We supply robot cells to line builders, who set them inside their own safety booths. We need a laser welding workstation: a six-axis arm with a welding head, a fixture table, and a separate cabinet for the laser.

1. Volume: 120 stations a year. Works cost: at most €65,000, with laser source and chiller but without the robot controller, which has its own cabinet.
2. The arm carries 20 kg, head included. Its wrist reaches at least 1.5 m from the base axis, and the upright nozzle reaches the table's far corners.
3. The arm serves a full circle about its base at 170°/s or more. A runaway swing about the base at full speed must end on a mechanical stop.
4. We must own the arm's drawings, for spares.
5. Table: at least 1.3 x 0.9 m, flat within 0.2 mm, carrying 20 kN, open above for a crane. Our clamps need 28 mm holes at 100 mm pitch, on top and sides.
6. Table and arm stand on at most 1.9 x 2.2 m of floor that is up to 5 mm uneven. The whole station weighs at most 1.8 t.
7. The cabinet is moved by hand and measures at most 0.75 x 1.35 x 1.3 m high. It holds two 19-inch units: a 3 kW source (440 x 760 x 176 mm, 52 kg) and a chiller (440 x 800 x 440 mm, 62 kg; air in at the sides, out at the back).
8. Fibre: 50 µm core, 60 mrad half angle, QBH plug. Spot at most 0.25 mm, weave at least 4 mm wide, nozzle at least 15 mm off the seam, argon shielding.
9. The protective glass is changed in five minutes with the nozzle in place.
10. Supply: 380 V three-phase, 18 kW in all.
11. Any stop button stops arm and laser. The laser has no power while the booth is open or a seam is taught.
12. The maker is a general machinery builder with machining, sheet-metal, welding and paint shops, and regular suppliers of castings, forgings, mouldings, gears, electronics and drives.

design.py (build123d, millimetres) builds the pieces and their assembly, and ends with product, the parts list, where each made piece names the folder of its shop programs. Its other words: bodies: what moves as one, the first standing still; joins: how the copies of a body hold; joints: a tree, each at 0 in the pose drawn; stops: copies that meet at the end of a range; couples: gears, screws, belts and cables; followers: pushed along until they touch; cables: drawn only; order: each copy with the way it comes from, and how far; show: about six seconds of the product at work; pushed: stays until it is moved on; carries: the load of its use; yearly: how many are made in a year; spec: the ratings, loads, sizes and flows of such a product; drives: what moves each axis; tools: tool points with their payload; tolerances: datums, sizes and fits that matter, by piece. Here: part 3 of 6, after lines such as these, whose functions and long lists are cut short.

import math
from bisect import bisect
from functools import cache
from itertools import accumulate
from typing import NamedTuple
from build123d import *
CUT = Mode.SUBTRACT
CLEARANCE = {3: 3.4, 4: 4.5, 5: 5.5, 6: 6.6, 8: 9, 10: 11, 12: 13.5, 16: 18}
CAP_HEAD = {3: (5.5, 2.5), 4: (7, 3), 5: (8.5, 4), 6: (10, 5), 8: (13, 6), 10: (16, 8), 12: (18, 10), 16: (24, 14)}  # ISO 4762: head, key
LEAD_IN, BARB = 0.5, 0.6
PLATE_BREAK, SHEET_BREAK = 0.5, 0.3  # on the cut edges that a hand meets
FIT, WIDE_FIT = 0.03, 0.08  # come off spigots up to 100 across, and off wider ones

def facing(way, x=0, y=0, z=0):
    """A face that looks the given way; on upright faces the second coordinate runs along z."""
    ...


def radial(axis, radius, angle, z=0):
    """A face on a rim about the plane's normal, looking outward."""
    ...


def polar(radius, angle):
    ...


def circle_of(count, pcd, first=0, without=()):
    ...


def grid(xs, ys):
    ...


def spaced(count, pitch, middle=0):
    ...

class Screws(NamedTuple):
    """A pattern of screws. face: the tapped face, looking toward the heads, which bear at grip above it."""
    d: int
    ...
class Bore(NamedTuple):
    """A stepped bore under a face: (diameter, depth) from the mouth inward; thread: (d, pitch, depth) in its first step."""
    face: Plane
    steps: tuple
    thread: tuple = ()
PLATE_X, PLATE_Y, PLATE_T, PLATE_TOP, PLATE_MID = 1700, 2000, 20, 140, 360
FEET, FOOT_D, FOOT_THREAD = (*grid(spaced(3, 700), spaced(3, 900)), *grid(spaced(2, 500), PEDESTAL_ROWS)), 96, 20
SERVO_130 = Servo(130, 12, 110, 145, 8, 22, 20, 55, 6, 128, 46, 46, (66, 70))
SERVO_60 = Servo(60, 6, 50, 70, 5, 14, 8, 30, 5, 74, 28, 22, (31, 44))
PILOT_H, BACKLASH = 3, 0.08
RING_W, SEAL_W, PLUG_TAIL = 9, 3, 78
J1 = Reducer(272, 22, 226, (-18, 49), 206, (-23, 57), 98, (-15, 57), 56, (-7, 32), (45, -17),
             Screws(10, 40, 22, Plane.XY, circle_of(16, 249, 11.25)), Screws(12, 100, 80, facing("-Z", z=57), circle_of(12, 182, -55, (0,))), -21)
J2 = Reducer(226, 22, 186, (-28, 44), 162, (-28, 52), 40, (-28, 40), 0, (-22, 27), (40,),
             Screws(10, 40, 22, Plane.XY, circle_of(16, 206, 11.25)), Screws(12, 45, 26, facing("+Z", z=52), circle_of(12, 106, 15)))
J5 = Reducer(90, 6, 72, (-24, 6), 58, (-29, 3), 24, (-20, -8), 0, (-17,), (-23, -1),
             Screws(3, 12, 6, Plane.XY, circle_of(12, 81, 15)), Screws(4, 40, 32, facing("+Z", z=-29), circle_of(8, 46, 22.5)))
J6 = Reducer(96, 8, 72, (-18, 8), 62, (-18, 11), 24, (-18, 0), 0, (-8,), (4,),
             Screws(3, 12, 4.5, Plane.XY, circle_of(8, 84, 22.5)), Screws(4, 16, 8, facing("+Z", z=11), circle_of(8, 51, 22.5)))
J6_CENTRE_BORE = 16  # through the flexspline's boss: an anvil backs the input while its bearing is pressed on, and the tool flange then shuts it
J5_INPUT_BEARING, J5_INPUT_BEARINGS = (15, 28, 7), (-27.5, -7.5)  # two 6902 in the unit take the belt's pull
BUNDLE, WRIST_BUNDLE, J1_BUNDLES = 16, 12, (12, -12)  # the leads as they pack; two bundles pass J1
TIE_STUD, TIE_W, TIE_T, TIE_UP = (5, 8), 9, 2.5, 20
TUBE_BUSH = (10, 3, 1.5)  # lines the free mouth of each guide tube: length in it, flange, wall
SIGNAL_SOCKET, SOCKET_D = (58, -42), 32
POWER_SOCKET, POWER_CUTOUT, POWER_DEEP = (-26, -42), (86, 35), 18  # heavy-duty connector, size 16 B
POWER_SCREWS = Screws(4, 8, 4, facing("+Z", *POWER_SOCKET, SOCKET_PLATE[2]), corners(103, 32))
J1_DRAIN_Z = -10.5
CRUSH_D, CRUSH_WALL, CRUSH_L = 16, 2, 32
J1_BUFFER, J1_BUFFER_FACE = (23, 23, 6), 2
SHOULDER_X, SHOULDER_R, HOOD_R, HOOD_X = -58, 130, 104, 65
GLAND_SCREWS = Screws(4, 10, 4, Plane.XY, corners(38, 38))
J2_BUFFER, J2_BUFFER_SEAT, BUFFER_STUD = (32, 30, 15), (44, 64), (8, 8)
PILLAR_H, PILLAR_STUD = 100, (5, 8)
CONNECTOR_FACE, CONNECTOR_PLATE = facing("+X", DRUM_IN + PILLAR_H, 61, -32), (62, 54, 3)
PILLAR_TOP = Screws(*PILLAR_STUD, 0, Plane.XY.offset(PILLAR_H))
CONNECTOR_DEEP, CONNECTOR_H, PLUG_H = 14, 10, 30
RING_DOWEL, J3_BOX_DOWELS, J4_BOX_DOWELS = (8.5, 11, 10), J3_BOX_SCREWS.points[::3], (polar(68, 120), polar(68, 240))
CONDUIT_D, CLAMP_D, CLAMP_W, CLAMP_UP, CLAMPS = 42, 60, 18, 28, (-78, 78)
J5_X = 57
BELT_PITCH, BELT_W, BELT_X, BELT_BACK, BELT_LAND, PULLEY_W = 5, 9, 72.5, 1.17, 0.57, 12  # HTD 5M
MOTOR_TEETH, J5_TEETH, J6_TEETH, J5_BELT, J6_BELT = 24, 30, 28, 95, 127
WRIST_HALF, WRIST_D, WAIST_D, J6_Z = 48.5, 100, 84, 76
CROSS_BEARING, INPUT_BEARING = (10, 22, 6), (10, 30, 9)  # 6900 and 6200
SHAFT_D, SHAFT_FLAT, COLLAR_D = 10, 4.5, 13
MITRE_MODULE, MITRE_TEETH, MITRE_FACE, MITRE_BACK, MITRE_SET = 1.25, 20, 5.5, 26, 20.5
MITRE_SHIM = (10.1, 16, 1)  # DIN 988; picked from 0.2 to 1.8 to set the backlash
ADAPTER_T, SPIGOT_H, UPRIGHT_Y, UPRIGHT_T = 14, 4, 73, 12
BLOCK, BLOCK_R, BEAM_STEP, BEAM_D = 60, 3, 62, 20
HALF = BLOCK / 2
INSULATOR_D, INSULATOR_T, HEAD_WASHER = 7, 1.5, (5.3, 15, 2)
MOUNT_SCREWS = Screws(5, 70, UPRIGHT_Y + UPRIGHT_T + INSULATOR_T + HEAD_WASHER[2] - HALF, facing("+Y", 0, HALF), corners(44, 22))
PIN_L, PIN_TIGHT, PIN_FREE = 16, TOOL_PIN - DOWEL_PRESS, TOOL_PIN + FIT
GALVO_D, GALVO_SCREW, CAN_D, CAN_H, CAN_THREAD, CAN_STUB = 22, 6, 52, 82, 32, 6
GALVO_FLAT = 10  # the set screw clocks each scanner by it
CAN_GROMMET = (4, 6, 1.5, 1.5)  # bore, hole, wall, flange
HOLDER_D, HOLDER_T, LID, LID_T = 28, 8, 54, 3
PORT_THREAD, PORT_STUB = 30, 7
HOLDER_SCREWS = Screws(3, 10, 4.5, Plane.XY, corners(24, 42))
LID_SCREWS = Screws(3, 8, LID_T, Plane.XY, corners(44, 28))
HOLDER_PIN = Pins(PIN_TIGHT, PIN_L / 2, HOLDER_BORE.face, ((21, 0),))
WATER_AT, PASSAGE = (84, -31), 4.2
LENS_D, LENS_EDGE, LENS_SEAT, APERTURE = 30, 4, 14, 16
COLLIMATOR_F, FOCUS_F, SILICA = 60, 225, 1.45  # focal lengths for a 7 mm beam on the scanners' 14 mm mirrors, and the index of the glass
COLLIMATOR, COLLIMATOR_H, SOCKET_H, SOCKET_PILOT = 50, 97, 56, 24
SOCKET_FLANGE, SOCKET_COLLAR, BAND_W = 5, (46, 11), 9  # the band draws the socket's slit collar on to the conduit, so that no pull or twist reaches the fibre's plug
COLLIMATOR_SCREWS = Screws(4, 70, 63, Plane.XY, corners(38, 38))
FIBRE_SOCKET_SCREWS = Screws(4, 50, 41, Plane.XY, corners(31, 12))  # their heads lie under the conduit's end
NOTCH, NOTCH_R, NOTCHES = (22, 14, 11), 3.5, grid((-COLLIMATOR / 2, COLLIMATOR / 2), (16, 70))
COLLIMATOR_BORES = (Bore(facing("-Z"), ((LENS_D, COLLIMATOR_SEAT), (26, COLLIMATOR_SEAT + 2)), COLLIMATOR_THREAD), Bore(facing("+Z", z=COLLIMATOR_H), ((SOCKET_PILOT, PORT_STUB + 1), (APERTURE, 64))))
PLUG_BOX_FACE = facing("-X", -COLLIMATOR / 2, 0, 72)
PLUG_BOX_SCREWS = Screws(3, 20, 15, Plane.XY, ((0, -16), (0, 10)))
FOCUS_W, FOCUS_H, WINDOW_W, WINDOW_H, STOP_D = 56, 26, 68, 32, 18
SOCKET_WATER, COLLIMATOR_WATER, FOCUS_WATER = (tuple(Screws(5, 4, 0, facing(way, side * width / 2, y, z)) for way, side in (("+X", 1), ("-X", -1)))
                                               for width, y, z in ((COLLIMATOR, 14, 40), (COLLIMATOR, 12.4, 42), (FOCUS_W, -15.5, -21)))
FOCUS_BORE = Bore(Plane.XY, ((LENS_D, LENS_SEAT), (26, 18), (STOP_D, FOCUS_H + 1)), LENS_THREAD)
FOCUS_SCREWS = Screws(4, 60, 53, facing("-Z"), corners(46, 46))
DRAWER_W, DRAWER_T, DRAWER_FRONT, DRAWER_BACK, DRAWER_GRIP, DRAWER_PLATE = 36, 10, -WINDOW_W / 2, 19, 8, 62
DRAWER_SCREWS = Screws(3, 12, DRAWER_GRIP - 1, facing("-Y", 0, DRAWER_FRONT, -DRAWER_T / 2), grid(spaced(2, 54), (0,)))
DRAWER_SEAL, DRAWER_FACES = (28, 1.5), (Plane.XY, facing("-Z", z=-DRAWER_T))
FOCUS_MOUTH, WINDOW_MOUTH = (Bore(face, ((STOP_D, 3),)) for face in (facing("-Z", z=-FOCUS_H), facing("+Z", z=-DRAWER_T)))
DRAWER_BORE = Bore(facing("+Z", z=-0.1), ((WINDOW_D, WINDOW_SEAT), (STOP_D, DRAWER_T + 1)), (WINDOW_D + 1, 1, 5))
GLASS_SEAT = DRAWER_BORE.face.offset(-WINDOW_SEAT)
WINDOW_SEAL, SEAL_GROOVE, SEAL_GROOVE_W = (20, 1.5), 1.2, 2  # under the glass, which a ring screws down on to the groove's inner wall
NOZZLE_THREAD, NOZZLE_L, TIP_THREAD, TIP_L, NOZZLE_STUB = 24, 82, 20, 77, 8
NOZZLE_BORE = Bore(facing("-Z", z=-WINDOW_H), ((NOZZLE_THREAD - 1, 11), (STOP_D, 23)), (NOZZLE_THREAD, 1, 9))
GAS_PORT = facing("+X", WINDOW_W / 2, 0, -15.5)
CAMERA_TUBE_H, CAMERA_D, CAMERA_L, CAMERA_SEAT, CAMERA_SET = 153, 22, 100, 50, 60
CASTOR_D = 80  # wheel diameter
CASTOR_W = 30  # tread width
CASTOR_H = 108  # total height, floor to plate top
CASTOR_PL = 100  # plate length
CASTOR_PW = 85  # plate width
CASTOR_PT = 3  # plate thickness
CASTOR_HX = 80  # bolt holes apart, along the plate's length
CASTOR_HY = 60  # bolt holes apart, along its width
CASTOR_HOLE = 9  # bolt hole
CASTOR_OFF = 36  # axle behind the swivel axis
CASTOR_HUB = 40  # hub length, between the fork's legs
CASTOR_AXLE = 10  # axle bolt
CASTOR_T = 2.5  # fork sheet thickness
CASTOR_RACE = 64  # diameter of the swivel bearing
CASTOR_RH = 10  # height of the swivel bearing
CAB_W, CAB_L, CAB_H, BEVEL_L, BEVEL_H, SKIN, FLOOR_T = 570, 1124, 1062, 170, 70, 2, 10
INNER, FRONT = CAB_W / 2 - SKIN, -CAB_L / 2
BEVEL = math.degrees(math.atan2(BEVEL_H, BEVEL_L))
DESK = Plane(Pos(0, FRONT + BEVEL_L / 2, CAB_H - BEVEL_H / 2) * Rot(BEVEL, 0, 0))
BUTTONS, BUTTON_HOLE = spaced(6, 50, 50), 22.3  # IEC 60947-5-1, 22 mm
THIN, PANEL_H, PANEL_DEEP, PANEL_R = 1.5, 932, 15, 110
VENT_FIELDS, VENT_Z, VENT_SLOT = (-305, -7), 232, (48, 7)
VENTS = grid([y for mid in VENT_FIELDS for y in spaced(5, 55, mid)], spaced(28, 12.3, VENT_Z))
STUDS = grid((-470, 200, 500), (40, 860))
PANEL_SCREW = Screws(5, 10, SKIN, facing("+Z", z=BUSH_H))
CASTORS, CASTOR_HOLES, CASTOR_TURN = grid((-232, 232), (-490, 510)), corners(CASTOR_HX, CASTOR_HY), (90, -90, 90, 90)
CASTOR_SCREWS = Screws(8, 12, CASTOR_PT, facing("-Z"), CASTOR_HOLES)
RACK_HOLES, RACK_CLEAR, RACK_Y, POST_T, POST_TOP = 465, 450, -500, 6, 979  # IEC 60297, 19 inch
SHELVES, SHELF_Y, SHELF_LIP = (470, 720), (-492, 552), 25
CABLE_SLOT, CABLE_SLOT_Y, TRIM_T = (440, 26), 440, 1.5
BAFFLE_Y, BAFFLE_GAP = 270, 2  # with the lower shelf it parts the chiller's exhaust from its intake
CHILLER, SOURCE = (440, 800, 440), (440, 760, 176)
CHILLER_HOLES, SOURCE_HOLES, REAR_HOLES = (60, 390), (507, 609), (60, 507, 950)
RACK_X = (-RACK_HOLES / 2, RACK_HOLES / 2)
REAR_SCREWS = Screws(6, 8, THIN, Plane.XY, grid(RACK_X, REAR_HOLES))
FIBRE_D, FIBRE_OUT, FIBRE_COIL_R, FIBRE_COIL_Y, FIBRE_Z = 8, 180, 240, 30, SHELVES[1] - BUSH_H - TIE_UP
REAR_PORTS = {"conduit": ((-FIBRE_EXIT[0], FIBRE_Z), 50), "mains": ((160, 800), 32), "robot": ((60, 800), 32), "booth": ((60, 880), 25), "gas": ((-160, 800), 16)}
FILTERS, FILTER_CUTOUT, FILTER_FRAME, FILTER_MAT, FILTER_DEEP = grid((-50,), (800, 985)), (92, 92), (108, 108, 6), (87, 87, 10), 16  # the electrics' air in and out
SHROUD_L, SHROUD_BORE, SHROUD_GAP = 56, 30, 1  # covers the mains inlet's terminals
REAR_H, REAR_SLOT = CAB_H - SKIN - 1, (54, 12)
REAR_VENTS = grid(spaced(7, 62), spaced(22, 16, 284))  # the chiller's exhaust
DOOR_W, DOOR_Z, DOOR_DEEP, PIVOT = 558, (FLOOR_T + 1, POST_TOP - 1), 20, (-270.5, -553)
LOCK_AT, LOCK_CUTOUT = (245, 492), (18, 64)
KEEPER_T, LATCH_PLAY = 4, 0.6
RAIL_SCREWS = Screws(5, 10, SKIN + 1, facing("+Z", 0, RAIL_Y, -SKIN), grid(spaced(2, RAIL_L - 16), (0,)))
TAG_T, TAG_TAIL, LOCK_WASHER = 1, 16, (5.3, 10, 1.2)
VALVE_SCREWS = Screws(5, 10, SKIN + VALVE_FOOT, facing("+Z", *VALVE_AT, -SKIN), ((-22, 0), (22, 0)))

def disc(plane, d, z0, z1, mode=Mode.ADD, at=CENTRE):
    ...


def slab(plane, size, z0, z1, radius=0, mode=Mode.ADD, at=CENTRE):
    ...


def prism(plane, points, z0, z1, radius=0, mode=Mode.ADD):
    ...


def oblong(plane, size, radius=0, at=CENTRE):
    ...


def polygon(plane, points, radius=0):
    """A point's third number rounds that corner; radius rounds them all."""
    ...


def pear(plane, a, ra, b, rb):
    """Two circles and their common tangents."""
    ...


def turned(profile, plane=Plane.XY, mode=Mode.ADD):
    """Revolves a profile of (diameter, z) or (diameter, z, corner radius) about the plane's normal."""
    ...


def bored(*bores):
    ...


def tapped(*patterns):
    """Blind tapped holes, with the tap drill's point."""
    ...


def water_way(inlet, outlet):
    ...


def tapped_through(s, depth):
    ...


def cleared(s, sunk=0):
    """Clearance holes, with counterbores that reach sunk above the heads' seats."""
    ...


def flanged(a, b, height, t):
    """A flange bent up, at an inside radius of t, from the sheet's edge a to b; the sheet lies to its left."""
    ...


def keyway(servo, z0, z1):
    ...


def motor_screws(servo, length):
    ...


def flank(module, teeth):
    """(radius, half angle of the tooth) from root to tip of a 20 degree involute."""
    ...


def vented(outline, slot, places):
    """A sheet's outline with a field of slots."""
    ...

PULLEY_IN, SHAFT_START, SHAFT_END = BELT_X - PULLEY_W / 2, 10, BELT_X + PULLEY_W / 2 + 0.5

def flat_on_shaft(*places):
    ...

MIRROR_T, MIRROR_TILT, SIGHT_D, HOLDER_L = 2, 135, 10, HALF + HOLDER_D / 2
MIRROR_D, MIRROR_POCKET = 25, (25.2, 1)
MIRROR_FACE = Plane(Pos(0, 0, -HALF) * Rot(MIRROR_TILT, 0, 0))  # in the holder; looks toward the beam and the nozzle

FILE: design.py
def make_mirror_holder():
    with BuildPart() as holder:
        disc(Plane.XY, HOLDER_D - FIT, -HOLDER_L, 0)
        disc(MIRROR_FACE, 2 * HOLDER_D, MIRROR_POCKET[1] - MIRROR_T, HOLDER_D, CUT)
        disc(MIRROR_FACE, MIRROR_POCKET[0], -MIRROR_T, 0, CUT)
        disc(Plane.XZ, SIGHT_D, -HALF, HALF, CUT, ((0, -HALF),))  # the camera looks through the mirror
        slab(Plane.XY, (LID, LID), 0, HOLDER_T, BLOCK_R)
        cleared(HOLDER_SCREWS, HOLDER_T)
        disc(Plane.XY, PIN_FREE, 0, HOLDER_T, CUT, HOLDER_PIN.points)
    return holder.part


def make_block_lid():
    with BuildPart() as lid:
        slab(Plane.XY, (LID, LID), 0, LID_T, BLOCK_R)
        cleared(LID_SCREWS)
    return lid.part


CAN_OUTSIDE = [(CAN_D - 4, CAN_H), (CAN_D, CAN_H - 2), (CAN_D, 0)]
CAN_BORE = Bore(facing("-Z", z=-CAN_STUB), ((27, CAN_STUB + CAN_H - CAN_GROMMET[2]), (CAN_GROMMET[1], CAN_STUB + CAN_H + 1)))


def make_galvo_can():
    with BuildPart() as can:
        turned([(0, CAN_H), *CAN_OUTSIDE, *stub(CAN_THREAD, CAN_STUB)])
        bored(CAN_BORE)
    return can.part


def stub(thread, length):
    """A fine thread below z = 0, with its relief and chamfer."""
    return [(thread - 1.6, 0), (thread - 1.6, -2), (thread, -2), (thread, 0.7 - length), (thread - 1.4, -length), (0, -length)]


def make_collimator_block():
    with BuildPart() as block:
        slab(Plane.XY, (COLLIMATOR, COLLIMATOR), 0, COLLIMATOR_H, BLOCK_R)
        bored(*COLLIMATOR_BORES)
        cleared(COLLIMATOR_SCREWS, COLLIMATOR_H)
        tapped(PLUG_BOX_SCREWS.on(PLUG_BOX_FACE), FIBRE_SOCKET_SCREWS.on(COLLIMATOR_BORES[1].face))
        for way in ("+X", "-X"):
            slab(facing(way), NOTCH, COLLIMATOR / 2 - NOTCH[2], COLLIMATOR / 2, NOTCH_R, CUT, NOTCHES)
        water_way(*COLLIMATOR_WATER)
    return block.part


CAMERA_OUTSIDE = [(28, CAMERA_TUBE_H), (29, CAMERA_TUBE_H - 1), (36, 68), (38, 68), (38, 42), (46, 40), (46, 0)]
CAMERA_SCREW = Screws(4, 6, 0, facing("+Y", 0, CAMERA_OUTSIDE[3][0] / 2, CAMERA_SET))
CAMERA_TUBE_BORE = Bore(facing("+Z", z=CAMERA_TUBE_H), ((CAMERA_D, CAMERA_TUBE_H - CAMERA_SEAT), (APERTURE, CAMERA_TUBE_H + 8)))


def make_camera_tube():
    with BuildPart() as tube:
        turned([(0, CAMERA_TUBE_H), *CAMERA_OUTSIDE, *stub(PORT_THREAD, PORT_STUB)])
        bored(CAMERA_TUBE_BORE)
        tapped_through(CAMERA_SCREW, CAMERA_D / 2)
    return tube.part


def make_focus_block():
    with BuildPart() as block:
        slab(Plane.XY, (FOCUS_W, FOCUS_W), -FOCUS_H, 0, BLOCK_R)
        chamfer(block.edges().group_by(Axis.Z)[0], LEAD_IN)  # leads the drawer in
        bored(FOCUS_BORE, FOCUS_MOUTH)
        cleared(FOCUS_SCREWS)
        water_way(*FOCUS_WATER)
    return block.part


def drawer_outline(play, front):
    half = DRAWER_W / 2 - play
    return ((-half, front), (half, front), (half, DRAWER_BACK - play, 6), (-half, DRAWER_BACK - play, 6))


GAS_TAP = Screws(5, 4, 0, GAS_PORT)


def drawer_mouth(depth, wider):
    return oblong(DRAWER_SCREWS.face.offset(-depth), (DRAWER_W + 2 * wider, 2 * (DRAWER_T + wider)), 0, ((0, DRAWER_T / 2),))


def make_window_block():
    with BuildPart() as block:
        slab(Plane.XY, (WINDOW_W, WINDOW_W), -WINDOW_H, 0, BLOCK_R)
        prism(Plane.XY, drawer_outline(0, DRAWER_FRONT), -DRAWER_T, 0, mode=CUT)
        loft([drawer_mouth(0, LEAD_IN), drawer_mouth(LEAD_IN, 0)], mode=CUT)
        bored(NOZZLE_BORE, WINDOW_MOUTH)
        cleared(FOCUS_SCREWS.on(Plane.XY.offset(FOCUS_H)), 6)
        tapped(DRAWER_SCREWS, GAS_TAP)
        disc(GAS_PORT, PASSAGE, -WINDOW_W / 2, 0, CUT)
    return block.part


DRAWER_EAR = ((DRAWER_PLATE / 2, DRAWER_FRONT - DRAWER_SCREWS.grip), (DRAWER_PLATE / 2, DRAWER_FRONT))
DRAWER_OUTLINE = (*drawer_outline(0.1, DRAWER_FRONT)[1:], (0.1 - DRAWER_W / 2, DRAWER_FRONT), *((-x, y) for x, y in DRAWER_EAR[::-1]), *DRAWER_EAR)
RELIEF_D, DRAWER_RELIEFS = 5, grid((-DRAWER_W / 2, DRAWER_W / 2), (DRAWER_FRONT + 1,))


def seal_groove(face, seal):
    inside, outside = seal[0], seal[0] + 2 * SEAL_GROOVE_W
    turned([(inside, 0), (outside, 0), (outside, -SEAL_GROOVE), (inside, -SEAL_GROOVE)], face, CUT)


def make_window_drawer():
    with BuildPart() as drawer:
        prism(Plane.XY, DRAWER_OUTLINE, -DRAWER_T, DRAWER_BORE.face.origin.Z)
        disc(Plane.XY, RELIEF_D, -DRAWER_T, 0, CUT, DRAWER_RELIEFS)
        bored(DRAWER_BORE)
        seal_groove(GLASS_SEAT, WINDOW_SEAL)
        for face in DRAWER_FACES:
            seal_groove(face, DRAWER_SEAL)
        cleared(DRAWER_SCREWS)
    return drawer.part


NOZZLE_OUTSIDE = [(28, NOZZLE_L), (33, 10), (35, 10), (35, 0)]
NOZZLE_TUBE_BORE = Bore(facing("+Z", z=NOZZLE_L), ((TIP_THREAD - 1, 12), (STOP_D, NOZZLE_L + 9)), (TIP_THREAD, 1, 9))
TIP_OUTSIDE = [(13, TIP_L), (15, TIP_L - 3), (28, 18), (28, 0)]
TIP_STEPS, TIP_MOUTH = ((15, 45), (13, 70)), 11  # diameter and depth; the bore narrows with the wobbled beam, by the drills' cones


def make_nozzle_tube():
    with BuildPart() as tube:
        turned([(0, NOZZLE_L), *NOZZLE_OUTSIDE, *stub(NOZZLE_THREAD, NOZZLE_STUB)])
        bored(NOZZLE_TUBE_BORE)
    return tube.part


def make_nozzle_tip():
    with BuildPart() as tip:
        turned([(0, TIP_L), *TIP_OUTSIDE, *stub(TIP_THREAD, NOZZLE_STUB)])
        bored(Bore(facing("-Z", z=-NOZZLE_STUB), (TIP_STEPS[0], (TIP_MOUTH, NOZZLE_STUB + TIP_L))))
        for d, depth in TIP_STEPS:
            turned([(0, 0), (d, 0), (d, depth), (0, depth + 0.3 * d)], Plane.XY.offset(-NOZZLE_STUB), CUT)
    return tip.part


# Cabinet

CASTOR_PLACES = tuple(facing("+Z", x, y) for x, y in CASTORS)
PIVOT_THREAD, PIVOT_D = 8, 5.5


def make_cabinet_floor():
    with BuildPart() as floor:
        slab(Plane.XY, (2 * INNER, CAB_L - THIN), 0, FLOOR_T, at=((0, -THIN / 2),))
        for place in CASTOR_PLACES:
            tapped_through(CASTOR_SCREWS.on(place), FLOOR_T)
        disc(Plane.XY, PIVOT_THREAD, 0, FLOOR_T, CUT, (PIVOT,))
    return floor.part


def make_cabinet_wall():
    with BuildPart() as wall:
        prism(Plane.XY, ((FRONT, 0), (-FRONT, 0), (-FRONT, CAB_H), (FRONT + BEVEL_L, CAB_H), (FRONT, CAB_H - BEVEL_H)), 0, SKIN)
        slab(Plane.XY, (272, 344), 0, SKIN, 8, CUT, grid(VENT_FIELDS, (VENT_Z,)))
        disc(Plane.XY, CLEARANCE[PANEL_SCREW.d] + 1, 0, SKIN, CUT, STUDS)
    return wall.part


TOP_BEND = 2 * SKIN * math.tan(math.radians(BEVEL / 2))
DESK_L = math.hypot(BEVEL_L, BEVEL_H)


def make_cabinet_top():
    knee = Vector(FRONT + BEVEL_L + TOP_BEND, CAB_H - 2 * SKIN)
    up, slant, down = Vector(0, SKIN), Vector(polar(SKIN, 90 + BEVEL)), Vector(polar(DESK_L - TOP_BEND, 180 + BEVEL))
    with BuildPart() as top:
        with BuildSketch(Plane.YZ):
            with BuildLine():
                Polyline(knee + up, (-FRONT, CAB_H - SKIN), (-FRONT, CAB_H), knee + up * 2)
                CenterArc(knee, 2 * SKIN, 90, BEVEL)
                Polyline(knee + slant * 2, knee + slant * 2 + down, knee + slant + down, knee + slant)
                CenterArc(knee, SKIN, 90, BEVEL)
            make_face()
        extrude(amount=INNER, both=True)
        across = top.edges().filter_by(Axis.X).sort_by(Axis.Y)
        chamfer([*across[:2], *across[-2:]], SHEET_BREAK)
        disc(DESK, BUTTON_HOLE, -2 * SKIN, SKIN, CUT, grid(BUTTONS, (0,)))
    return top.part


POST_W = INNER - RACK_CLEAR / 2
POST_HOLES = grid(((RACK_HOLES - RACK_CLEAR) / 2,), sorted({*CHILLER_HOLES, *SOURCE_HOLES, *REAR_HOLES}))


def make_rack_post():
    with BuildPart() as post:
        prism(Plane.XY, ((0, FLOOR_T), (POST_W, FLOOR_T), (POST_W, POST_TOP), (0, POST_TOP)), 0, POST_T)
        disc(Plane.XY, REAR_SCREWS.d, 0, POST_T, CUT, POST_HOLES)
    return post.part


def make_door_lintel():
    with BuildPart() as lintel:
        prism(Plane.XY, ((-INNER, FRONT), (INNER, FRONT), (INNER, RACK_Y + 15), (-INNER, RACK_Y + 15)), 0, FLOOR_T)
        disc(Plane.XY, PIVOT_THREAD, 0, FLOOR_T, CUT, (PIVOT,))
    return lintel.part


def make_latch_keeper():
    with BuildPart() as keeper:
        prism(Plane.XY, ((0, -30), (0, 30), (-16, 30, 5), (-16, -30, 5)), 0, KEEPER_T)
    return keeper.part


SHELF_FLAT = tuple((side * (INNER - 2 * SKIN), SHELF_Y[end]) for side, end in ((1, 0), (1, 1), (-1, 1), (-1, 0)))
SHELF_EDGES = (SHELF_FLAT[:2], SHELF_FLAT[2:])


def make_cabinet_shelf():
    with BuildPart() as shelf:
        prism(Plane.XY, SHELF_FLAT, 0, SKIN)
        for a, b in SHELF_EDGES:
            flanged(a, b, SHELF_LIP, SKIN)
        for screws in (RAIL_SCREWS, VALVE_SCREWS):
            cleared(screws.on(Plane.XY.offset(SKIN)))
        slab(Plane.XY, CABLE_SLOT, 0, SKIN, 10, CUT, ((0, CABLE_SLOT_Y),))
    return shelf.part


def make_air_baffle():
    half, top = CHILLER[0] / 2 + BAFFLE_GAP, FLOOR_T + CHILLER[2] + BAFFLE_GAP
    side = ((half, top), (half, FLOOR_T), (INNER, FLOOR_T), (INNER, SHELVES[0]))
    with BuildPart() as baffle:
        prism(Plane.XY, (*side, *((-x, z) for x, z in side[::-1])), 0, SKIN)
    return baffle.part


DOOR_FACE = facing("+Y", 0, FRONT)
DOOR_FLAT = tuple((x * (DOOR_W / 2 - 2 * THIN), z) for x, z in ((-1, DOOR_Z[0] + 2 * THIN), (1, DOOR_Z[0] + 2 * THIN), (1, DOOR_Z[1] - 2 * THIN), (-1, DOOR_Z[1] - 2 * THIN)))
DOOR_EDGES = tuple((DOOR_FLAT[k - 1], DOOR_FLAT[k]) for k in (1, 3, 2, 0))
DOOR_PIVOT, PIVOT_HOLE = (-PIVOT[0], PIVOT[1] - FRONT), PIVOT_D + 0.25


def make_cabinet_door():
    with BuildPart() as door:
        prism(Plane.XY, DOOR_FLAT, 0, THIN)
        for a, b in DOOR_EDGES:
            flanged(a, b, DOOR_DEEP, THIN)
        slab(Plane.XY, LOCK_CUTOUT, 0, THIN, 2, CUT, ((-LOCK_AT[0], LOCK_AT[1]),))
        disc(Plane.XZ, PIVOT_HOLE, -CAB_H, 0, CUT, (DOOR_PIVOT,))
    return door.part


def make_rear_panel():
    with BuildPart() as panel:
        extrude(vented(oblong(Plane.XY, (2 * INNER - 2, REAR_H), 2, ((0, REAR_H / 2),)), REAR_SLOT, REAR_VENTS), THIN, dir=(0, 0, 1))
        cleared(REAR_SCREWS)
        slab(Plane.XY, FILTER_CUTOUT, 0, THIN, 1, CUT, FILTERS)
        for place, d in REAR_PORTS.values():
            disc(Plane.XY, d + 0.3, 0, THIN, CUT, (place,))
    return panel.part


PANEL_X, PANEL_Z = CAB_L / 2 - 2 * THIN, (2 * THIN, PANEL_H - 2 * THIN)
CORNER_R = PANEL_R - 2 * THIN
PANEL_FLAT = ((-PANEL_X, PANEL_Z[0]), (PANEL_X, PANEL_Z[0]), (PANEL_X, PANEL_Z[1]), (-PANEL_X, PANEL_Z[1], CORNER_R))
PANEL_EDGES = ((PANEL_FLAT[0], PANEL_FLAT[1]), (PANEL_FLAT[1], PANEL_FLAT[2]), (PANEL_FLAT[2], (CORNER_R - PANEL_X, PANEL_Z[1])), ((-PANEL_X, PANEL_Z[1] - CORNER_R), PANEL_FLAT[0]))


@cache
def make_left_panel():
    with BuildPart() as panel:
        for a, b in PANEL_EDGES:
            flanged(a, b, PANEL_DEEP, THIN)
        extrude(vented(polygon(Plane.XY, PANEL_FLAT), VENT_SLOT, VENTS), THIN, dir=(0, 0, 1))
    return panel.part


def make_right_panel():
    with BuildPart() as panel:
        mirror(make_left_panel(), Plane.YZ)
    return panel.part


def make_panel_corner():
    with BuildPart() as strip:
        with BuildSketch(Plane.XZ):
            with Locations((CORNER_R + THIN / 2, 0)):
                Rectangle(THIN, PANEL_DEEP)
        revolve(axis=Axis.Z, revolution_arc=90)
    return strip.part


# Bought: fasteners and bearings

def hexagon(across, z0, z1, mode=Mode.ADD):
    with BuildSketch(Plane.XY.offset(z0)) as outline:
        RegularPolygon(across / 2, 6, major_radius=False)
    extrude(outline.sketch, z1 - z0, mode=mode)


@cache
def make_cap_screw(d, length):
    head, key = CAP_HEAD[d]
    with BuildPart() as screw:
        turned([(0, -length), (0.8 * d, -length), (d, 0.1 * d - length), (d, 0), (head, 0), (head, 0.9 * d), (0.9 * head, d), (0, d)])
        hexagon(key, 0.45 * d, d, CUT)
    return screw.part


@cache
def make_set_screw(d, length):
    with BuildPart() as screw:
        turned([(0, -length), (0.6 * d, -length), (d, 0.2 * d - length), (d, 0), (0, 0)])
        hexagon(d / 2, -d / 2, 0, CUT)
    return screw.part


@cache
def make_ring(bore, outside, width):
    with BuildPart() as ring:
        disc(Plane.XY, outside, 0, width)
        if bore:
            disc(Plane.XY, bore, 0, width, CUT)
    return ring.part


@cache
def make_grommet(bore, hole, wall, flange):
    rim = hole + 2 * flange
    with BuildPart() as grommet:
        turned([(bore, flange), (rim, flange, 0.4 * flange), (rim, 0), (hole, 0), (hole, -wall), (rim, -wall), (rim, -wall - flange, 0.4 * flange), (bore, -wall - flange)])
    return grommet.part


def make_cable_sleeve(stage, bundle, places=(0,)):
    """Grips the harness in the fixed end of a guide tube, so that twist doesn't reach the plugs."""
    with BuildPart() as sleeve:
        disc(Plane.XY, stage.tube_bore + 0.6, 0, stage.tube_seat)
        disc(Plane.XY, bundle, 0, stage.tube_seat, CUT, grid(places, (0,)))
    return sleeve.part


def make_tube_bush(stage):
    length, flange, wall = TUBE_BUSH
    bore, seat, rim = stage.tube_bore - 2 * wall, stage.tube_bore + 0.05, stage.tube_d - 1
    with BuildPart() as bush:
        turned([(bore + 1, -length), (seat - 1, -length), (seat, LEAD_IN - length), (seat, 0), (rim, 0), (rim, flange), (bore, flange, 2.5), (bore, 2 - length)])
    return bush.part


@cache
def make_tie_mount(bundle, up):
    """A clip on a stud, drawn tight round a bundle along y."""
    with BuildPart() as mount:
        turned([(0, -TIE_STUD[1]), (TIE_STUD[0], -TIE_STUD[1]), (TIE_STUD[0], 0), (14, 0), (14, 3), (8, 4), (8, up), (0, up)])
        disc(Plane.XZ, bundle + 2 * TIE_T, -TIE_W / 2, TIE_W / 2, at=((0, up),))
        disc(Plane.XZ, bundle, -TIE_W, TIE_W, CUT, ((0, up),))
    return mount.part


@cache
def make_pillar():
    with BuildPart() as pillar:
        hexagon(10, 0, PILLAR_H)
        disc(Plane.XY, PILLAR_STUD[0], -PILLAR_STUD[1], 0)
        tapped(PILLAR_TOP)
    return pillar.part


def keyed_nose(size, play):
    """A plug's nose, with one corner cut off so that it goes in one way only."""
    w, h = (s / 2 - 1.2 - play for s in size)
    return ((-w, -h), (w, -h), (w, h - 3), (w - 3, h), (-w, h))


def snap_arms(span, sheet, deep, width):
    """Two arms that rise from z = -deep and catch under a sheet, at the ends of a cut-out that is span long in y."""
    edge = span / 2
    arm = ((-2.4, -deep), (-0.2, -deep), (-0.2, -sheet - 4), (BARB, -sheet - 0.5), (BARB, -sheet), (-1.2, -sheet), (-1.2, 2 - deep), (-2.4, 2 - deep))
    for side in (-1, 1):
        prism(Plane.YZ, [(side * (edge + y), z) for y, z in arm], -width / 2, width / 2)


def socket_cutout(size):
    return size[0] + 0.3, size[1] + 4.4


def make_wrist_socket(size):
    """The plate's face is z = 0."""
    with BuildPart() as socket:
        slab(Plane.XY, size, -CONNECTOR_DEEP, CONNECTOR_H, 0.5)
        slab(Plane.XY, (size[0] + 3, size[1] + 8), 0, 2, 1)
        prism(Plane.XY, keyed_nose(size, 0), 0, CONNECTOR_H, mode=CUT)
        slab(Plane.XY, [s - 0.3 for s in socket_cutout(size)], -2, 0, 0.5)
        snap_arms(socket_cutout(size)[1], CONNECTOR_PLATE[2], CONNECTOR_DEEP, 6)
    return socket.part


def make_wrist_plug(size):
    with BuildPart() as body:
        prism(Plane.XY, keyed_nose(size, 0.2), 0, CONNECTOR_H)
        slab(Plane.XY, size, CONNECTOR_H, PLUG_H, 1)
        prism(Plane.YZ, [(size[1] / 2 + y, z) for y, z in ((0, 14), (1, 14), (1, 6), (0, 6), (0, 4), (2.2, 4), (2.2, 24), (1, 24), (1, 17), (0, 17))], -2, 2)  # latch
    return body.part


def make_crush_tube():
    with BuildPart() as tube:
        disc(Plane.XY, CRUSH_D, 0, CRUSH_L)
        disc(Plane.XY, CRUSH_D - 2 * CRUSH_WALL, 0, CRUSH_L, CUT)
    return tube.part


def make_j1_buffer():
    """It caps the crush tube, whose end is z = 0."""
    with BuildPart() as cap:
        slab(Plane.XY, J1_BUFFER, J1_BUFFER_FACE - J1_BUFFER[2], J1_BUFFER_FACE, 2)
        disc(Plane.XY, CRUSH_D - 0.1, -J1_BUFFER[2], 0, CUT)
    return cap.part


def make_pad(size, radius):
    with BuildPart() as pad:
        slab(Plane.XY, size, 0, size[2], radius)
    return pad.part


def make_j2_buffer(size):
    with BuildPart() as buffer:
        slab(Plane.XY, size, 0, size[2], 4)
        fillet(buffer.edges().group_by(Axis.Z)[-1], 3)
        disc(Plane.XY, BUFFER_STUD[0], -BUFFER_STUD[1], 0)
    return buffer.part


def make_power_socket():
    screws = POWER_SCREWS._replace(face=Plane.XY)
    with BuildPart() as socket:
        slab(Plane.XY, (113, 43), 0, screws.grip, 4)
        slab(Plane.XY, (93, 41), 0, 29, 5)
        slab(Plane.XY, [s - 1 for s in POWER_CUTOUT], -POWER_DEEP, 0, 2)
        slab(Plane.XY, POWER_CUTOUT, 17, 29, 2, CUT)
        disc(Plane.XZ, 7, -25, 25, at=grid(spaced(2, 56), (16,)))  # pegs for the hood's levers
        cleared(screws)
    return socket.part


@cache
def make_insulating_bush():
    bore, d = MOUNT_SCREWS.d + 0.1, INSULATOR_D - 0.1
    with BuildPart() as bush:
        turned([(bore, INSULATOR_T), (HEAD_WASHER[1] + 2, INSULATOR_T), (HEAD_WASHER[1] + 2, 0), (d, 0), (d, 0.5 - UPRIGHT_T), (bore, 0.5 - UPRIGHT_T)])
    return bush.part


@cache
def make_ring_dowel():
    bore, d, length = RING_DOWEL
    with BuildPart() as dowel:
        turned([(bore, 0), (d - 1, 0), (d - FIT, LEAD_IN), (d - FIT, length - LEAD_IN), (d - 1, length), (bore, length)])
    return dowel.part


@cache
def make_lock_washer():
    bore, outside, thickness = LOCK_WASHER
    with BuildPart() as washer:
        disc(Plane.XY, outside, 0, thickness)
        disc(Plane.XY, bore, 0, thickness, CUT)
        with PolarLocations(outside / 2, 12):
            Box(2.4, 0.5, 2 * thickness, mode=CUT)
    return washer.part


@cache
def make_nut(d, across, height):
    with BuildPart() as nut:
        hexagon(across, 0, height)
        disc(Plane.XY, d, 0, height, CUT)
    return nut.part


@cache
def make_inner_ring(bore, outside, width):
    land, race = bore + 0.32 * (outside - bore), bore + 0.2 * (outside - bore)
    with BuildPart() as ring:
        turned([(bore, 0), (land, 0), (land, 0.25 * width), (race, width / 2), (land, 0.75 * width), (land, width), (bore, width)])
    return ring.part


@cache
def make_outer_ring(bore, outside, width):
    land, race = bore + 0.32 * (outside - bore) + 0.08, bore + 0.2 * (outside - bore) + 0.08
    lip = outside - 0.26 * (outside - bore)
    with BuildPart() as ring:
        turned([(outside, 0), (lip, 0), (lip, 0.3), (land, 0.3), (land, 0.25 * width), (race, width / 2), (land, 0.75 * width), (land, width - 0.3), (lip, width - 0.3), (lip, width), (outside, width)])
    return ring.part


@cache
def make_fitting(thread, body, length, bore):
    with BuildPart() as fitting:
        turned([(bore, -4), (thread, -4), (thread, 0), (body - 1, 0), (body - 1, length), (bore, length)])
        hexagon(body, 0, 4)
        disc(Plane.XY, bore, 0, 4, CUT)
    return fitting.part


@cache
def make_bulkhead(thread, collar, length, bore=0):
    """A socket or gland: collar on z = 0, thread below."""
    with BuildPart() as body:
        turned([(bore, -14), (thread, -14), (thread, 0), (collar, 0), (collar, 4), (collar - 5, 4), (collar - 5, length), (bore, length)])
        disc(Plane.XY, max(collar - 10, bore + 1), length - 10, length, CUT)
    return body.part


@cache
def make_levelling_foot():
    with BuildPart() as foot:
        turned([(0, 0), (FOOT_D - 6, 0), (FOOT_D, 6), (FOOT_D, 30, 10), (36, 36), (32, 42), (FOOT_THREAD, 42), (FOOT_THREAD, PLATE_TOP - 1), (0, PLATE_TOP - 1)])
    return foot.part


# Bought: servo motors, each as stator, rotor, brake and encoder

def motor_outline(plane, s):
    half, cut = s.frame / 2, s.pcd / 2 / math.sqrt(2) - 0.9 * s.bolt - 0.5
    quarter = [Vector(p) for p in ((half, cut - 2), (half - 2, cut), (cut + 2, cut), (cut, cut + 2), (cut, half - 2), (cut - 2, half))]
    return polygon(plane, [tuple(p.rotate(Axis.Z, a))[:2] for a in (0, 90, 180, 270) for p in quarter])


def fitted(d):
    return d - (WIDE_FIT if d > 100 else FIT)


def plug_length(s):
    return 0.26 * s.frame if s.frame > 100 else 9


@cache
def make_stator(s):
    with BuildPart() as stator:
        slab(Plane.XY, (s.frame, s.frame), -s.flange, 0, s.frame / 10)
        extrude(motor_outline(Plane.XY, s), -s.stator, dir=(0, 0, 1))
        turned([(0, 0), (fitted(s.pilot), 0), (fitted(s.pilot), PILOT_H - LEAD_IN), (s.pilot - 1, PILOT_H), (0, PILOT_H)])
        slab(facing("-X", -s.frame / 2, 0, 16 - s.stator), (s.frame / 5, s.frame / 5), 0, plug_length(s), 2)  # power and brake plug
        if s.frame > 100:
            disc(Plane.XY, 26, -s.stator - PLUG_TAIL, 26 - s.stator, at=((-s.frame / 2 - plug_length(s) + 6, 0),))
        disc(Plane.XY, s.shaft + 4.08, -s.stator, PILOT_H, CUT)
        disc(Plane.XY, s.magnets[0] + 1, -s.stator / 2 - s.magnets[1] / 2 - 0.1, -s.stator / 2 + s.magnets[1] / 2 + 0.1, CUT)
        cleared(motor_screws(s, 0))
    return stator.part


@cache
def make_rotor(s):
    front, back, journal, brake = (s.magnets[1] - s.stator) / 2, -(s.magnets[1] + s.stator) / 2, s.shaft + 4, -s.stator - 6
    with BuildPart() as rotor:
        turned([(0, s.reach), (s.shaft - 1, s.reach), (s.shaft - 0.02, s.reach - LEAD_IN), (s.shaft - 0.02, s.shoulder), (journal, s.shoulder), (journal, front), (s.magnets[0], front),
                (s.magnets[0], back), (journal, back), (journal, -s.stator - s.brake - 8), (0, -s.stator - s.brake - 8)])
        disc(Plane.XY, 0.6 * s.frame, brake - 3, brake)  # friction disc
        slab(Plane.YZ, (s.key - 0.02, s.reach - s.shoulder - 4), 0, s.key_top, 2, at=((0, (s.reach + s.shoulder) / 2),))
    return rotor.part


@cache
def make_brake(s):
    with BuildPart() as brake:
        extrude(motor_outline(Plane.XY.offset(-s.stator), s), -s.brake, dir=(0, 0, 1))
        disc(Plane.XY, s.shaft + 5, -s.stator - s.brake, 0, CUT)
        disc(Plane.XY, 0.6 * s.frame + 2, -s.stator - 9.2, -s.stator - 5.8, CUT)
    return brake.part


@cache
def make_encoder(s):
    top, cap = -s.stator - s.brake, 0.64 * s.frame
    with BuildPart() as encoder:
        turned([(s.shaft + 6, top), (0.88 * s.frame, top), (0.88 * s.frame, top - s.encoder / 3), (cap, top - s.encoder / 3), (cap, top - s.encoder, 3), (0, top - s.encoder), (0, top - 10), (s.shaft + 6, top - 10)])
        slab(facing("-X", z=top - 0.62 * s.encoder), (14, s.encoder / 2.5), cap / 2 - 3, cap / 2 + 9)  # signal plug
        disc(Plane.XY, s.frame / 20, top - s.encoder / 3, top - s.encoder / 6, CUT, circle_of(4, 0.76 * s.frame, 45))  # its sunk screws
    return encoder.part


# Bought: reducers, each as case, carrier, input, bearing and seal

@cache
def make_reducer_case(r):
    (low, high), body = r.case, fitted(r.body_d)
    with BuildPart() as case:
        turned([(r.carrier_d + 0.6, low), (body - 1, low), (body, low + LEAD_IN), (body, high), (r.carrier_d + 0.6, high)])
        turned([(body, 0), (r.flange_d, 0), (r.flange_d, r.flange_t - LEAD_IN), (r.flange_d - 1, r.flange_t), (body, r.flange_t)])
        for z in r.bearings:
            disc(Plane.XY, r.carrier_d + 7, z, z + RING_W, CUT)
        for z in r.seals:
            disc(Plane.XY, r.carrier_d + 6, z, z + SEAL_W, CUT)
        if r is J1:
            disc(facing("-Y", z=J1_DRAIN_Z), 5, 0, r.body_d, CUT)
        cleared(r.case_screws, r.flange_t - r.case_screws.grip)
    return case.part


def is_tapped(r):
    """Whether the link's screws go into the carrier, or through it into the link."""
    return r.out_screws.grip < r.carrier[1] - r.carrier[0]


@cache
def make_reducer_carrier(r):
    (low, high), d = r.carrier, fitted(r.carrier_d)
    with BuildPart() as carrier:
        turned([(r.hollow, low), (d - 1, low), (d, low + LEAD_IN), (d, high - LEAD_IN), (d - 1, high), (r.hollow, high)])
        for z in r.bearings:
            turned([(r.carrier_d - 5.08, z - 0.04), (d + 1, z - 0.04), (d + 1, z + RING_W + 0.04), (r.carrier_d - 5.08, z + RING_W + 0.04)], mode=CUT)
        disc(Plane.XY, r.input_d + 0.08, r.input_in[0] - 0.1, r.input_in[1] + 0.1, CUT)
        disc(Plane.XY, r.input_d + 7, sum(r.input_in) / 2 - 4.05, sum(r.input_in) / 2 + 4.05, CUT)
        if r.hollow:
            disc(Plane.XY, r.hollow + 6, r.tube_seal, r.tube_seal + SEAL_W, CUT)
        if r is J5:
            disc(Plane.XY, J5_INPUT_BEARING[1], J5_INPUT_BEARINGS[0], high, CUT)
            disc(Plane.XY, r.input_d, J5_INPUT_BEARINGS[0] - 0.5, high, CUT)
        if r is J6:
            disc(Plane.XY, J6_CENTRE_BORE, r.input_in[1], high, CUT)
        tapped(r.out_screws) if is_tapped(r) else cleared(r.out_screws)
    return carrier.part


def make_output_bearing(r):
    return make_ring(r.carrier_d - 5, r.carrier_d + 7, RING_W)


def shaft_seal(shaft, outside, width=SEAL_W):
    """The lip is drawn free, inside the shaft that it presses on."""
    with BuildPart() as seal:
        turned([(shaft + 1, 0), (outside, 0), (outside, width), (shaft + 1, width), (shaft - 1, 0.6 * width), (shaft - 1, 0.4 * width)])
    return seal.part


def make_lip_seal(r):
    return shaft_seal(r.carrier_d, r.carrier_d + 6)


def make_tube_seal(r, stage):
    return shaft_seal(stage.tube_d, r.hollow + 6)


def input_core(r):
    disc(Plane.XY, r.input_d, *r.input_in)
    disc(Plane.XY, r.input_d + 6, sum(r.input_in) / 2 - 4, sum(r.input_in) / 2 + 4)


def make_hollow_input(r, stage):
    face, (_, outside, width) = stage.face, stage.bearing
    with BuildPart() as sleeve:
        input_core(r)
        disc(face, r.input_d, -20, 0)
        turned([(outside - 4, 0), (stage.gear_bore - FIT, 0), (stage.gear_bore - FIT, stage.width - width), (outside - 4, stage.width - width)], face)
        disc(face, r.hollow + 2, -100, 0, CUT)
        tapped(stage.screws.on(face))
    return sleeve.part


def make_j2_input():
    start = SHOULDER_X + SERVO_130.shoulder
    with BuildPart() as gear:
        input_core(J2)
        disc(Plane.XY, J2.input_d, start, 0)
        bored(Bore(facing("-Z", z=start), ((SERVO_130.shaft, 36),)))
        keyway(SERVO_130, start, start + 36)
    return gear.part


def make_j5_input():
    with BuildPart() as shaft:
        input_core(J5)
        disc(Plane.XY, J5_INPUT_BEARING[0], J5_INPUT_BEARINGS[0] + 0.5, PULLEY_IN - J5_X)
        disc(Plane.XY, SHAFT_D, 0, SHAFT_END - J5_X)
        flat_on_shaft(BELT_X - J5_X)
    return shaft.part

def make_j6_input():
    with BuildPart() as shaft:
        input_core(J6)
        disc(Plane.XY, COLLAR_D, MITRE_BACK + INPUT_BEARING[2] - J6_Z, 0)
        disc(Plane.XY, SHAFT_D, SHAFT_START - J6_Z, 0)
        flat_on_shaft(MITRE_SET - J6_Z)
    return shaft.part


# Bought: belts, pulleys and mitre gears

BELT_TOOTH = ((1.8, 0), (1.3, 1.35), (0, 2.05))  # along the belt from a tooth's middle, depth under the land


def pitch_radius(teeth):
    return teeth * BELT_PITCH / (2 * math.pi)


@cache
def make_pulley(teeth, bore):
    tip = pitch_radius(teeth) - BELT_LAND
    with BuildPart() as pulley:
        with BuildSketch():
            Circle(tip)
            with PolarLocations(tip - 0.3, teeth, 180 / teeth):
                Circle(1.9, mode=CUT)
        extrude(amount=PULLEY_W / 2, both=True)
        for z in (-PULLEY_W / 2, PULLEY_W / 2 - 1):
            disc(Plane.XY, 2 * tip + 4, z, z + 1)
        disc(Plane.XY, bore + 0.02, -PULLEY_W, PULLEY_W, CUT)
        disc(facing("-X"), 4, 0, tip + 1, CUT)
        if bore == SERVO_60.shaft:
            keyway(SERVO_60, -PULLEY_W, PULLEY_W)
    return pulley.part


def belt_lean(teeth, centres):
    return math.asin((pitch_radius(teeth) - pitch_radius(MOTOR_TEETH)) / centres)


def make_belt(count, teeth, centres):
    """The driven pulley is at the origin, the motor's at x = centres."""
    r1, r2, a = pitch_radius(teeth), pitch_radius(MOTOR_TEETH), belt_lean(teeth, centres)
    run, wrap = centres * math.cos(a), r2 * (math.pi - 2 * a)

    def point(s, h):
        if s < run:
            return (r1 + h) * math.sin(a) + s * math.cos(a), (r1 + h) * math.cos(a) - s * math.sin(a)
        if s < run + wrap:
            t = math.pi / 2 - a - (s - run) / r2
            return centres + (r2 + h) * math.cos(t), (r2 + h) * math.sin(t)
        s -= run + wrap
        if s < run:
            return centres + (r2 + h) * math.sin(a) - s * math.cos(a), -(r2 + h) * math.cos(a) - s * math.sin(a)
        t = a - math.pi / 2 - (s - run) / r1
        return (r1 + h) * math.cos(t), (r1 + h) * math.sin(t)

    tooth = [*((-u, h) for u, h in BELT_TOOTH), *BELT_TOOTH[-2::-1]]
    with BuildPart() as belt:
        extrude(pear(Plane.XY, (0, 0), r1 + BELT_BACK, (centres, 0), r2 + BELT_BACK), BELT_W / 2, both=True)
        prism(Plane.XY, [point((k + 0.5) * BELT_PITCH + u, -BELT_LAND - h) for k in range(count) for u, h in tooth], -BELT_W, BELT_W, mode=CUT)
    return belt.part


@cache
def make_mitre_gear():
    """The cone's apex is the origin."""
    pitch, slant = MITRE_MODULE * MITRE_TEETH / 2, math.sqrt(0.5)
    root, side = flank(MITRE_MODULE, MITRE_TEETH / slant)
    toe = 1 - MITRE_FACE * slant / pitch

    def on_back_cone(r, angle, scale):
        u, v = polar(r, angle)
        return Vector(u * slant, v, 2 * pitch - u * slant) * scale

    outline = [(root - 0.4, side[0][1]), *side]
    outline += [(r, -a) for r, a in outline[::-1]]
    heel = on_back_cone(root, 0, 1)
    with BuildPart() as gear:
        turned([(0, heel.Z * toe), (2 * heel.X * toe, heel.Z * toe), (2.06 * heel.X, 1.03 * heel.Z), (20, heel.Z + 2.5), (20, MITRE_BACK - MITRE_SHIM[2]), (0, MITRE_BACK - MITRE_SHIM[2])])
        tooth = Solid.make_loft([Wire.make_polygon([on_back_cone(r, a, scale) for r, a in outline]) for scale in (1, toe + 0.02)], True)
        with PolarLocations(0, MITRE_TEETH):
            add(tooth)
        disc(Plane.XY, SHAFT_D + 0.02, 0, MITRE_BACK, CUT)
        disc(facing("-X", z=MITRE_SET), 4, 0, pitch, CUT)
    return gear.part


def make_harness_gland():
    with BuildPart() as gland:
        slab(Plane.XY, (48, 48), 0, GLAND_SCREWS.grip, 4)
        hexagon(32, GLAND_SCREWS.grip, 14)
        disc(Plane.XY, 30, 14, 22)
        disc(Plane.XY, BUNDLE, 0, 22, CUT)
        cleared(GLAND_SCREWS)
    return gland.part


# Bought: optics

@cache
def make_lens(focal):
    crown = LENS_EDGE + 12 ** 2 / (2 * (SILICA - 1) * focal)
    with BuildPart() as lens:
        with BuildSketch(Plane.XZ):
            with BuildLine():
                Polyline((0, crown), (0, 0), (LENS_D / 2 - 0.05, 0), (LENS_D / 2 - 0.05, LENS_EDGE), (12, LENS_EDGE))
                TangentArc((0, crown), (12, LENS_EDGE), tangent=(1, 0))
            make_face()
        revolve(axis=Axis.Z)
    return lens.part


@cache
def make_galvo_motor():
    """The mirror's middle is the origin."""
    with BuildPart() as motor:
        turned([(4.08, 12), (GALVO_D - 1, 12), (GALVO_D - FIT, 12.5), (GALVO_D - FIT, 21), (26, 21), (26, 84), (12, 84), (12, 90), (0, 90), (0, 60.1), (10.5, 60.1), (10.5, 27.9), (4.08, 27.9)])
        slab(radial(Plane.XY, GALVO_FLAT, -135, 16), (GALVO_D, 9), 0, 2, mode=CUT)
    return motor.part


@cache
def make_galvo_mirror():
    with BuildPart() as rotor:
        turned([(0, 8), (4, 8), (4, 28), (10, 28), (10, 60), (0, 60)])
        slab(Plane.XZ, (19, 17), 0, 1.6, 4)  # its coated face lies on the axis
    return rotor.part


@cache
def make_o_ring(bore, cord):
    with BuildPart() as seal:
        Torus((bore + cord) / 2, cord / 2)
    return seal.part


def make_fibre_socket():
    (collar, deep), pilot = SOCKET_COLLAR, SOCKET_PILOT - FIT
    floor = SOCKET_H - deep
    with BuildPart() as socket:
        turned([(0, -PORT_STUB), (pilot - 1, -PORT_STUB), (pilot, LEAD_IN - PORT_STUB), (pilot, 0), (46, 0), (46, 20), (44, 21), (44, 24), (50, 26), (50, floor),
                (collar, floor), (collar, SOCKET_H), (0, SOCKET_H)])
        slab(Plane.XY, (COLLIMATOR, COLLIMATOR), 0, SOCKET_FLANGE, BLOCK_R)
        disc(SOCKET_WATER[0].face, 9, -COLLIMATOR, 0)
        disc(Plane.XY, APERTURE, -PORT_STUB, SOCKET_H, CUT)
        disc(Plane.XY, CONDUIT_D, floor, SOCKET_H, CUT)
        for slit in ((COLLIMATOR, 2), (2, COLLIMATOR)):
            slab(Plane.XY, slit, floor, SOCKET_H, mode=CUT)
        cleared(FIBRE_SOCKET_SCREWS, deep)
        water_way(*SOCKET_WATER)
    return socket.part


def make_conduit_band():
    bore = SOCKET_COLLAR[0]
    with BuildPart() as band:
        disc(Plane.XY, bore + 1.6, 0, BAND_W)
        disc(Plane.YZ, BAND_W - 1, -10, 12, at=((bore / 2 + 4, BAND_W / 2),))  # the worm's housing
        disc(Plane.XY, bore, 0, BAND_W, CUT)
    return band.part


def make_plug_box():
    with BuildPart() as box:
        slab(Plane.XY, (36, 46), 0, 20, 3)
        cleared(PLUG_BOX_SCREWS, 6)
    return box.part


# Bought: cabinet

AXLE = facing("-Y", -CASTOR_OFF, 0, CASTOR_D / 2 - CASTOR_H)
PEDAL_PIN = facing("-Y", -CASTOR_OFF - 0.2 * CASTOR_D, 0, 0.99 * CASTOR_D - CASTOR_H + 6)


def make_castor_plate():
    with BuildPart() as plate:
        with Locations((0, 0, -CASTOR_PT / 2)):
            Box(CASTOR_PL, CASTOR_PW, CASTOR_PT)
        fillet(plate.edges().filter_by(Axis.Z), 2.5 * CASTOR_PT)
        with GridLocations(CASTOR_HX, CASTOR_HY, 2, 2):
            Hole(CASTOR_HOLE / 2)
        with Locations((0, 0, -CASTOR_PT)):  # upper ball race
            Cone(0.36 * CASTOR_RACE, 0.46 * CASTOR_RACE, 0.45 * CASTOR_RH, rotation=(180, 0, 0), align=(Align.CENTER, Align.CENTER, Align.MIN))
        floor = CASTOR_PT + CASTOR_RH + CASTOR_T
        with Locations((0, 0, -floor / 2 - 0.2)):  # king pin, riveted under the fork
            Cylinder(CASTOR_AXLE / 2 + 1, floor + 0.4 - CASTOR_PT)
        with Locations((0, 0, -floor - 0.2)):
            Cone(0.8 * CASTOR_AXLE + 1, 0.6 * CASTOR_AXLE, 0.3 * CASTOR_AXLE, rotation=(180, 0, 0), align=(Align.CENTER, Align.CENTER, Align.MIN))
        Cylinder(0.8 * CASTOR_AXLE, CASTOR_PT, mode=Mode.SUBTRACT)  # the pin's head lies sunk in the plate
    return plate.part


def make_castor_fork():
    top, axle = -CASTOR_PT - CASTOR_RH, CASTOR_D / 2 - CASTOR_H
    with BuildPart() as fork:
        with BuildSketch(Plane.YZ):  # bent sheet: a crown and two legs
            with Locations((0, top - CASTOR_H)):
                RectangleRounded(CASTOR_HUB + 2 * CASTOR_T, 2 * CASTOR_H, 2.5 * CASTOR_T)
                RectangleRounded(CASTOR_HUB, 2 * CASTOR_H - 2 * CASTOR_T, 1.5 * CASTOR_T, mode=Mode.SUBTRACT)
        extrude(amount=2 * CASTOR_D, both=True)
        with BuildSketch(Plane.XZ):  # outline from the side
            with Locations((-CASTOR_OFF, axle)):
                Circle(1.3 * CASTOR_AXLE)
            with Locations((0, top - CASTOR_RH / 2)):
                Rectangle(CASTOR_RACE, CASTOR_RH)
            with Locations((-CASTOR_OFF - 0.2 * CASTOR_D, axle + 0.49 * CASTOR_D + 6)):
                Circle(5)
            make_hull()
        extrude(amount=CASTOR_D, both=True, mode=Mode.INTERSECT)
        with Locations((-CASTOR_RACE / 2 - CASTOR_D, 0, top)):  # the crown is open above the pedal
            Box(2 * CASTOR_D, CASTOR_HUB, 6 * CASTOR_T, mode=Mode.SUBTRACT)
        with Locations((0, 0, top)):  # lower ball race
            Cone(CASTOR_RACE / 2, 0.46 * CASTOR_RACE, 0.5 * CASTOR_RH, align=(Align.CENTER, Align.CENTER, Align.MIN))
        with Locations((0, 0, top)):
            Cylinder(CASTOR_AXLE / 2 + 1.1, 3 * CASTOR_RH, mode=Mode.SUBTRACT)
        with Locations(Location((-CASTOR_OFF, 0, axle), (90, 0, 0))):
            Cylinder(CASTOR_AXLE / 2, CASTOR_HUB + 2 * CASTOR_T + 1.6 * CASTOR_AXLE)
        for side in (-1, 1):  # bolt head and nut
            with BuildSketch(Plane((-CASTOR_OFF, side * (CASTOR_HUB / 2 + CASTOR_T), axle), (1, 0, 0), (0, side, 0))):
                RegularPolygon(0.8 * CASTOR_AXLE, 6, major_radius=False)
            extrude(amount=0.65 * CASTOR_AXLE)
        with Locations(Location((-CASTOR_OFF - 0.2 * CASTOR_D, 0, axle + 0.49 * CASTOR_D + 6), (90, 0, 0))):
            Cylinder(2.5, CASTOR_HUB + 2 * CASTOR_T + 2)  # the pedal's rivet
    return fork.part


def make_castor_wheel():
    with BuildPart() as wheel:
        with Locations(Location((-CASTOR_OFF, 0, CASTOR_D / 2 - CASTOR_H), (90, 0, 0))):
            Cylinder(CASTOR_D / 2, CASTOR_W)
        fillet(wheel.edges().filter_by(GeomType.CIRCLE), 0.16 * CASTOR_W)
        for side in (-1, 1):
            with Locations(Location((-CASTOR_OFF, side * CASTOR_W / 2, CASTOR_D / 2 - CASTOR_H), (90, 0, 0))):
                Cylinder(0.38 * CASTOR_D, 0.06 * CASTOR_W, mode=Mode.SUBTRACT)  # the rim lies in from the tread
                Cylinder(0.33 * CASTOR_D, 0.6 * CASTOR_W, mode=Mode.SUBTRACT)
        with Locations(Location((-CASTOR_OFF, 0, CASTOR_D / 2 - CASTOR_H), (90, 0, 0))):
            Cylinder(0.9 * CASTOR_AXLE + 2, CASTOR_HUB - 0.4)
            Cylinder(CASTOR_AXLE / 2 + 0.1, 2 * CASTOR_HUB, mode=Mode.SUBTRACT)
    return wheel.part


def make_castor_pedal():
    x, z = -CASTOR_OFF - 0.2 * CASTOR_D, 0.99 * CASTOR_D - CASTOR_H + 6  # its rivet in the fork
    tip = -CASTOR_OFF - CASTOR_D / 2 - 22.7
    with BuildPart() as pedal:
        with BuildSketch(Plane.XZ):
            with Locations((x, z)):
                Circle(4)
            with Locations((x - 0.18 * CASTOR_D, z - 2)):
                Circle(1.3)
            make_hull()
        extrude(amount=CASTOR_HUB / 2 - 0.4, both=True)
        with BuildSketch(Plane.XZ):  # tread plate for the foot
            with Locations((x - 0.18 * CASTOR_D, z - 2), (tip, z - 0.1 * CASTOR_D)):
                Circle(1.3)
            make_hull()
        extrude(amount=CASTOR_HUB / 2 - 0.4, both=True)
        with Locations(Location((x, 0, z), (90, 0, 0))):
            Cylinder(2.6, 2 * CASTOR_HUB, mode=Mode.SUBTRACT)
    return pedal.part


def rack_unit(size, holes):
    """A 19 inch unit: ears on y = 0, floor on z = 0."""
    width, depth, height = size
    slab(Plane.XY, (width, depth), 0, height, at=((0, depth / 2),))
    slab(Plane.XZ, (482, height - 2), 0, 3, at=((0, height / 2),))
    disc(Plane.XZ, 7, 0, 3, CUT, grid(RACK_X, holes))
    for x in (-200, 200):
        slab(facing("+X", x, -3, height / 2), (56, 110), -5, 5, 10)
        slab(facing("+X", x, -13, height / 2), (20, 90), -5, 5, mode=CUT)


def make_chiller():
    with BuildPart() as chiller:
        rack_unit(CHILLER, [z - FLOOR_T for z in CHILLER_HOLES])
        slab(Plane.XZ, (76, 35), 3, 8, 2, at=((-110, 375),))  # temperature controller
        disc(Plane.XZ, 56, 3, 28, at=((80, 365),))  # filler cap
        slab(Plane.XZ, (22, 80), 3, 7, 10, at=((155, 310),))  # level gauge
        disc(Plane.XZ, 18, -CHILLER[1] - 20, 0, at=grid(CHILLER_PORTS, (390,)))
        disc(Plane.XZ, 6, -CHILLER[1] - EARTH_STUD, 0, at=((CHILLER_EARTH, 390),))
        disc(Plane.XZ, 320, -CHILLER[1], 4 - CHILLER[1], CUT, ((0, 190),))  # the fan blows out here
        for way in ("+X", "-X"):  # intake grilles, behind the side vents
            slab(facing(way, 0, sum(VENT_FIELDS) / 2 - RACK_Y, VENT_Z - FLOOR_T), (570, 344), CHILLER[0] / 2 - 2, CHILLER[0], 8, CUT)
    return chiller.part


CHILLER_PORTS, SOURCE_PORTS = (-60, -20, 60, 100), (-60, -20)
CHILLER_EARTH, SOURCE_EARTH, EARTH_STUD = 140, 120, 12


def make_laser_source():
    with BuildPart() as source:
        rack_unit(SOURCE, [z - SHELVES[0] - SKIN for z in SOURCE_HOLES])
        disc(Plane.XZ, 8, 3, 5, at=grid(spaced(3, 24, -120), (80,)))
        disc(Plane.XZ, 18, -SOURCE[1] - 20, 0, at=grid((*SOURCE_PORTS, FIBRE_OUT), (88,)))
        disc(Plane.XZ, 6, -SOURCE[1] - EARTH_STUD, 0, at=((SOURCE_EARTH, 88),))
    return source.part


@cache
def make_slot_grommet():
    with BuildPart() as strip:
        slab(Plane.XY, CABLE_SLOT, 0, SKIN, 10)
        for z in (-TRIM_T, SKIN):
            slab(Plane.XY, [s + 2 * TRIM_T for s in CABLE_SLOT], z, z + TRIM_T, 10 + TRIM_T)
        slab(Plane.XY, [s - 2 * TRIM_T for s in CABLE_SLOT], -TRIM_T, SKIN + TRIM_T, 10 - TRIM_T, CUT)
    return strip.part


@cache
def make_filter_louvre():
    """The panel's face is z = 0; the mat lies behind the slats."""
    with BuildPart() as louvre:
        slab(Plane.XY, FILTER_FRAME, 0, FILTER_FRAME[2], 4)
        slab(Plane.XY, [s - 0.4 for s in FILTER_CUTOUT], -FILTER_DEEP, 0, 2)
        slab(Plane.XY, (22, FILTER_CUTOUT[1]), 2 - FILTER_DEEP, -1, mode=CUT)
        snap_arms(FILTER_CUTOUT[1], THIN, FILTER_DEEP, 20)
        slab(Plane.XY, FILTER_MAT, -FILTER_DEEP, 0, 2, CUT)
        for y in spaced(8, 10):
            prism(Plane.YZ, ((y, 0), (y + 6, 0), (y, FILTER_FRAME[2]), (y - 6, FILTER_FRAME[2])), -41, 41, mode=CUT)
    return louvre.part


def make_inlet_shroud():
    """A boot that is stretched over the inlet's thread."""
    with BuildPart() as shroud:
        turned([(SHROUD_BORE, 0), (SOCKET_D + 4, 0), (SOCKET_D + 4, 30), (24, 44), (24, SHROUD_L), (20, SHROUD_L), (20, 43), (SHROUD_BORE, 29)])
    return shroud.part
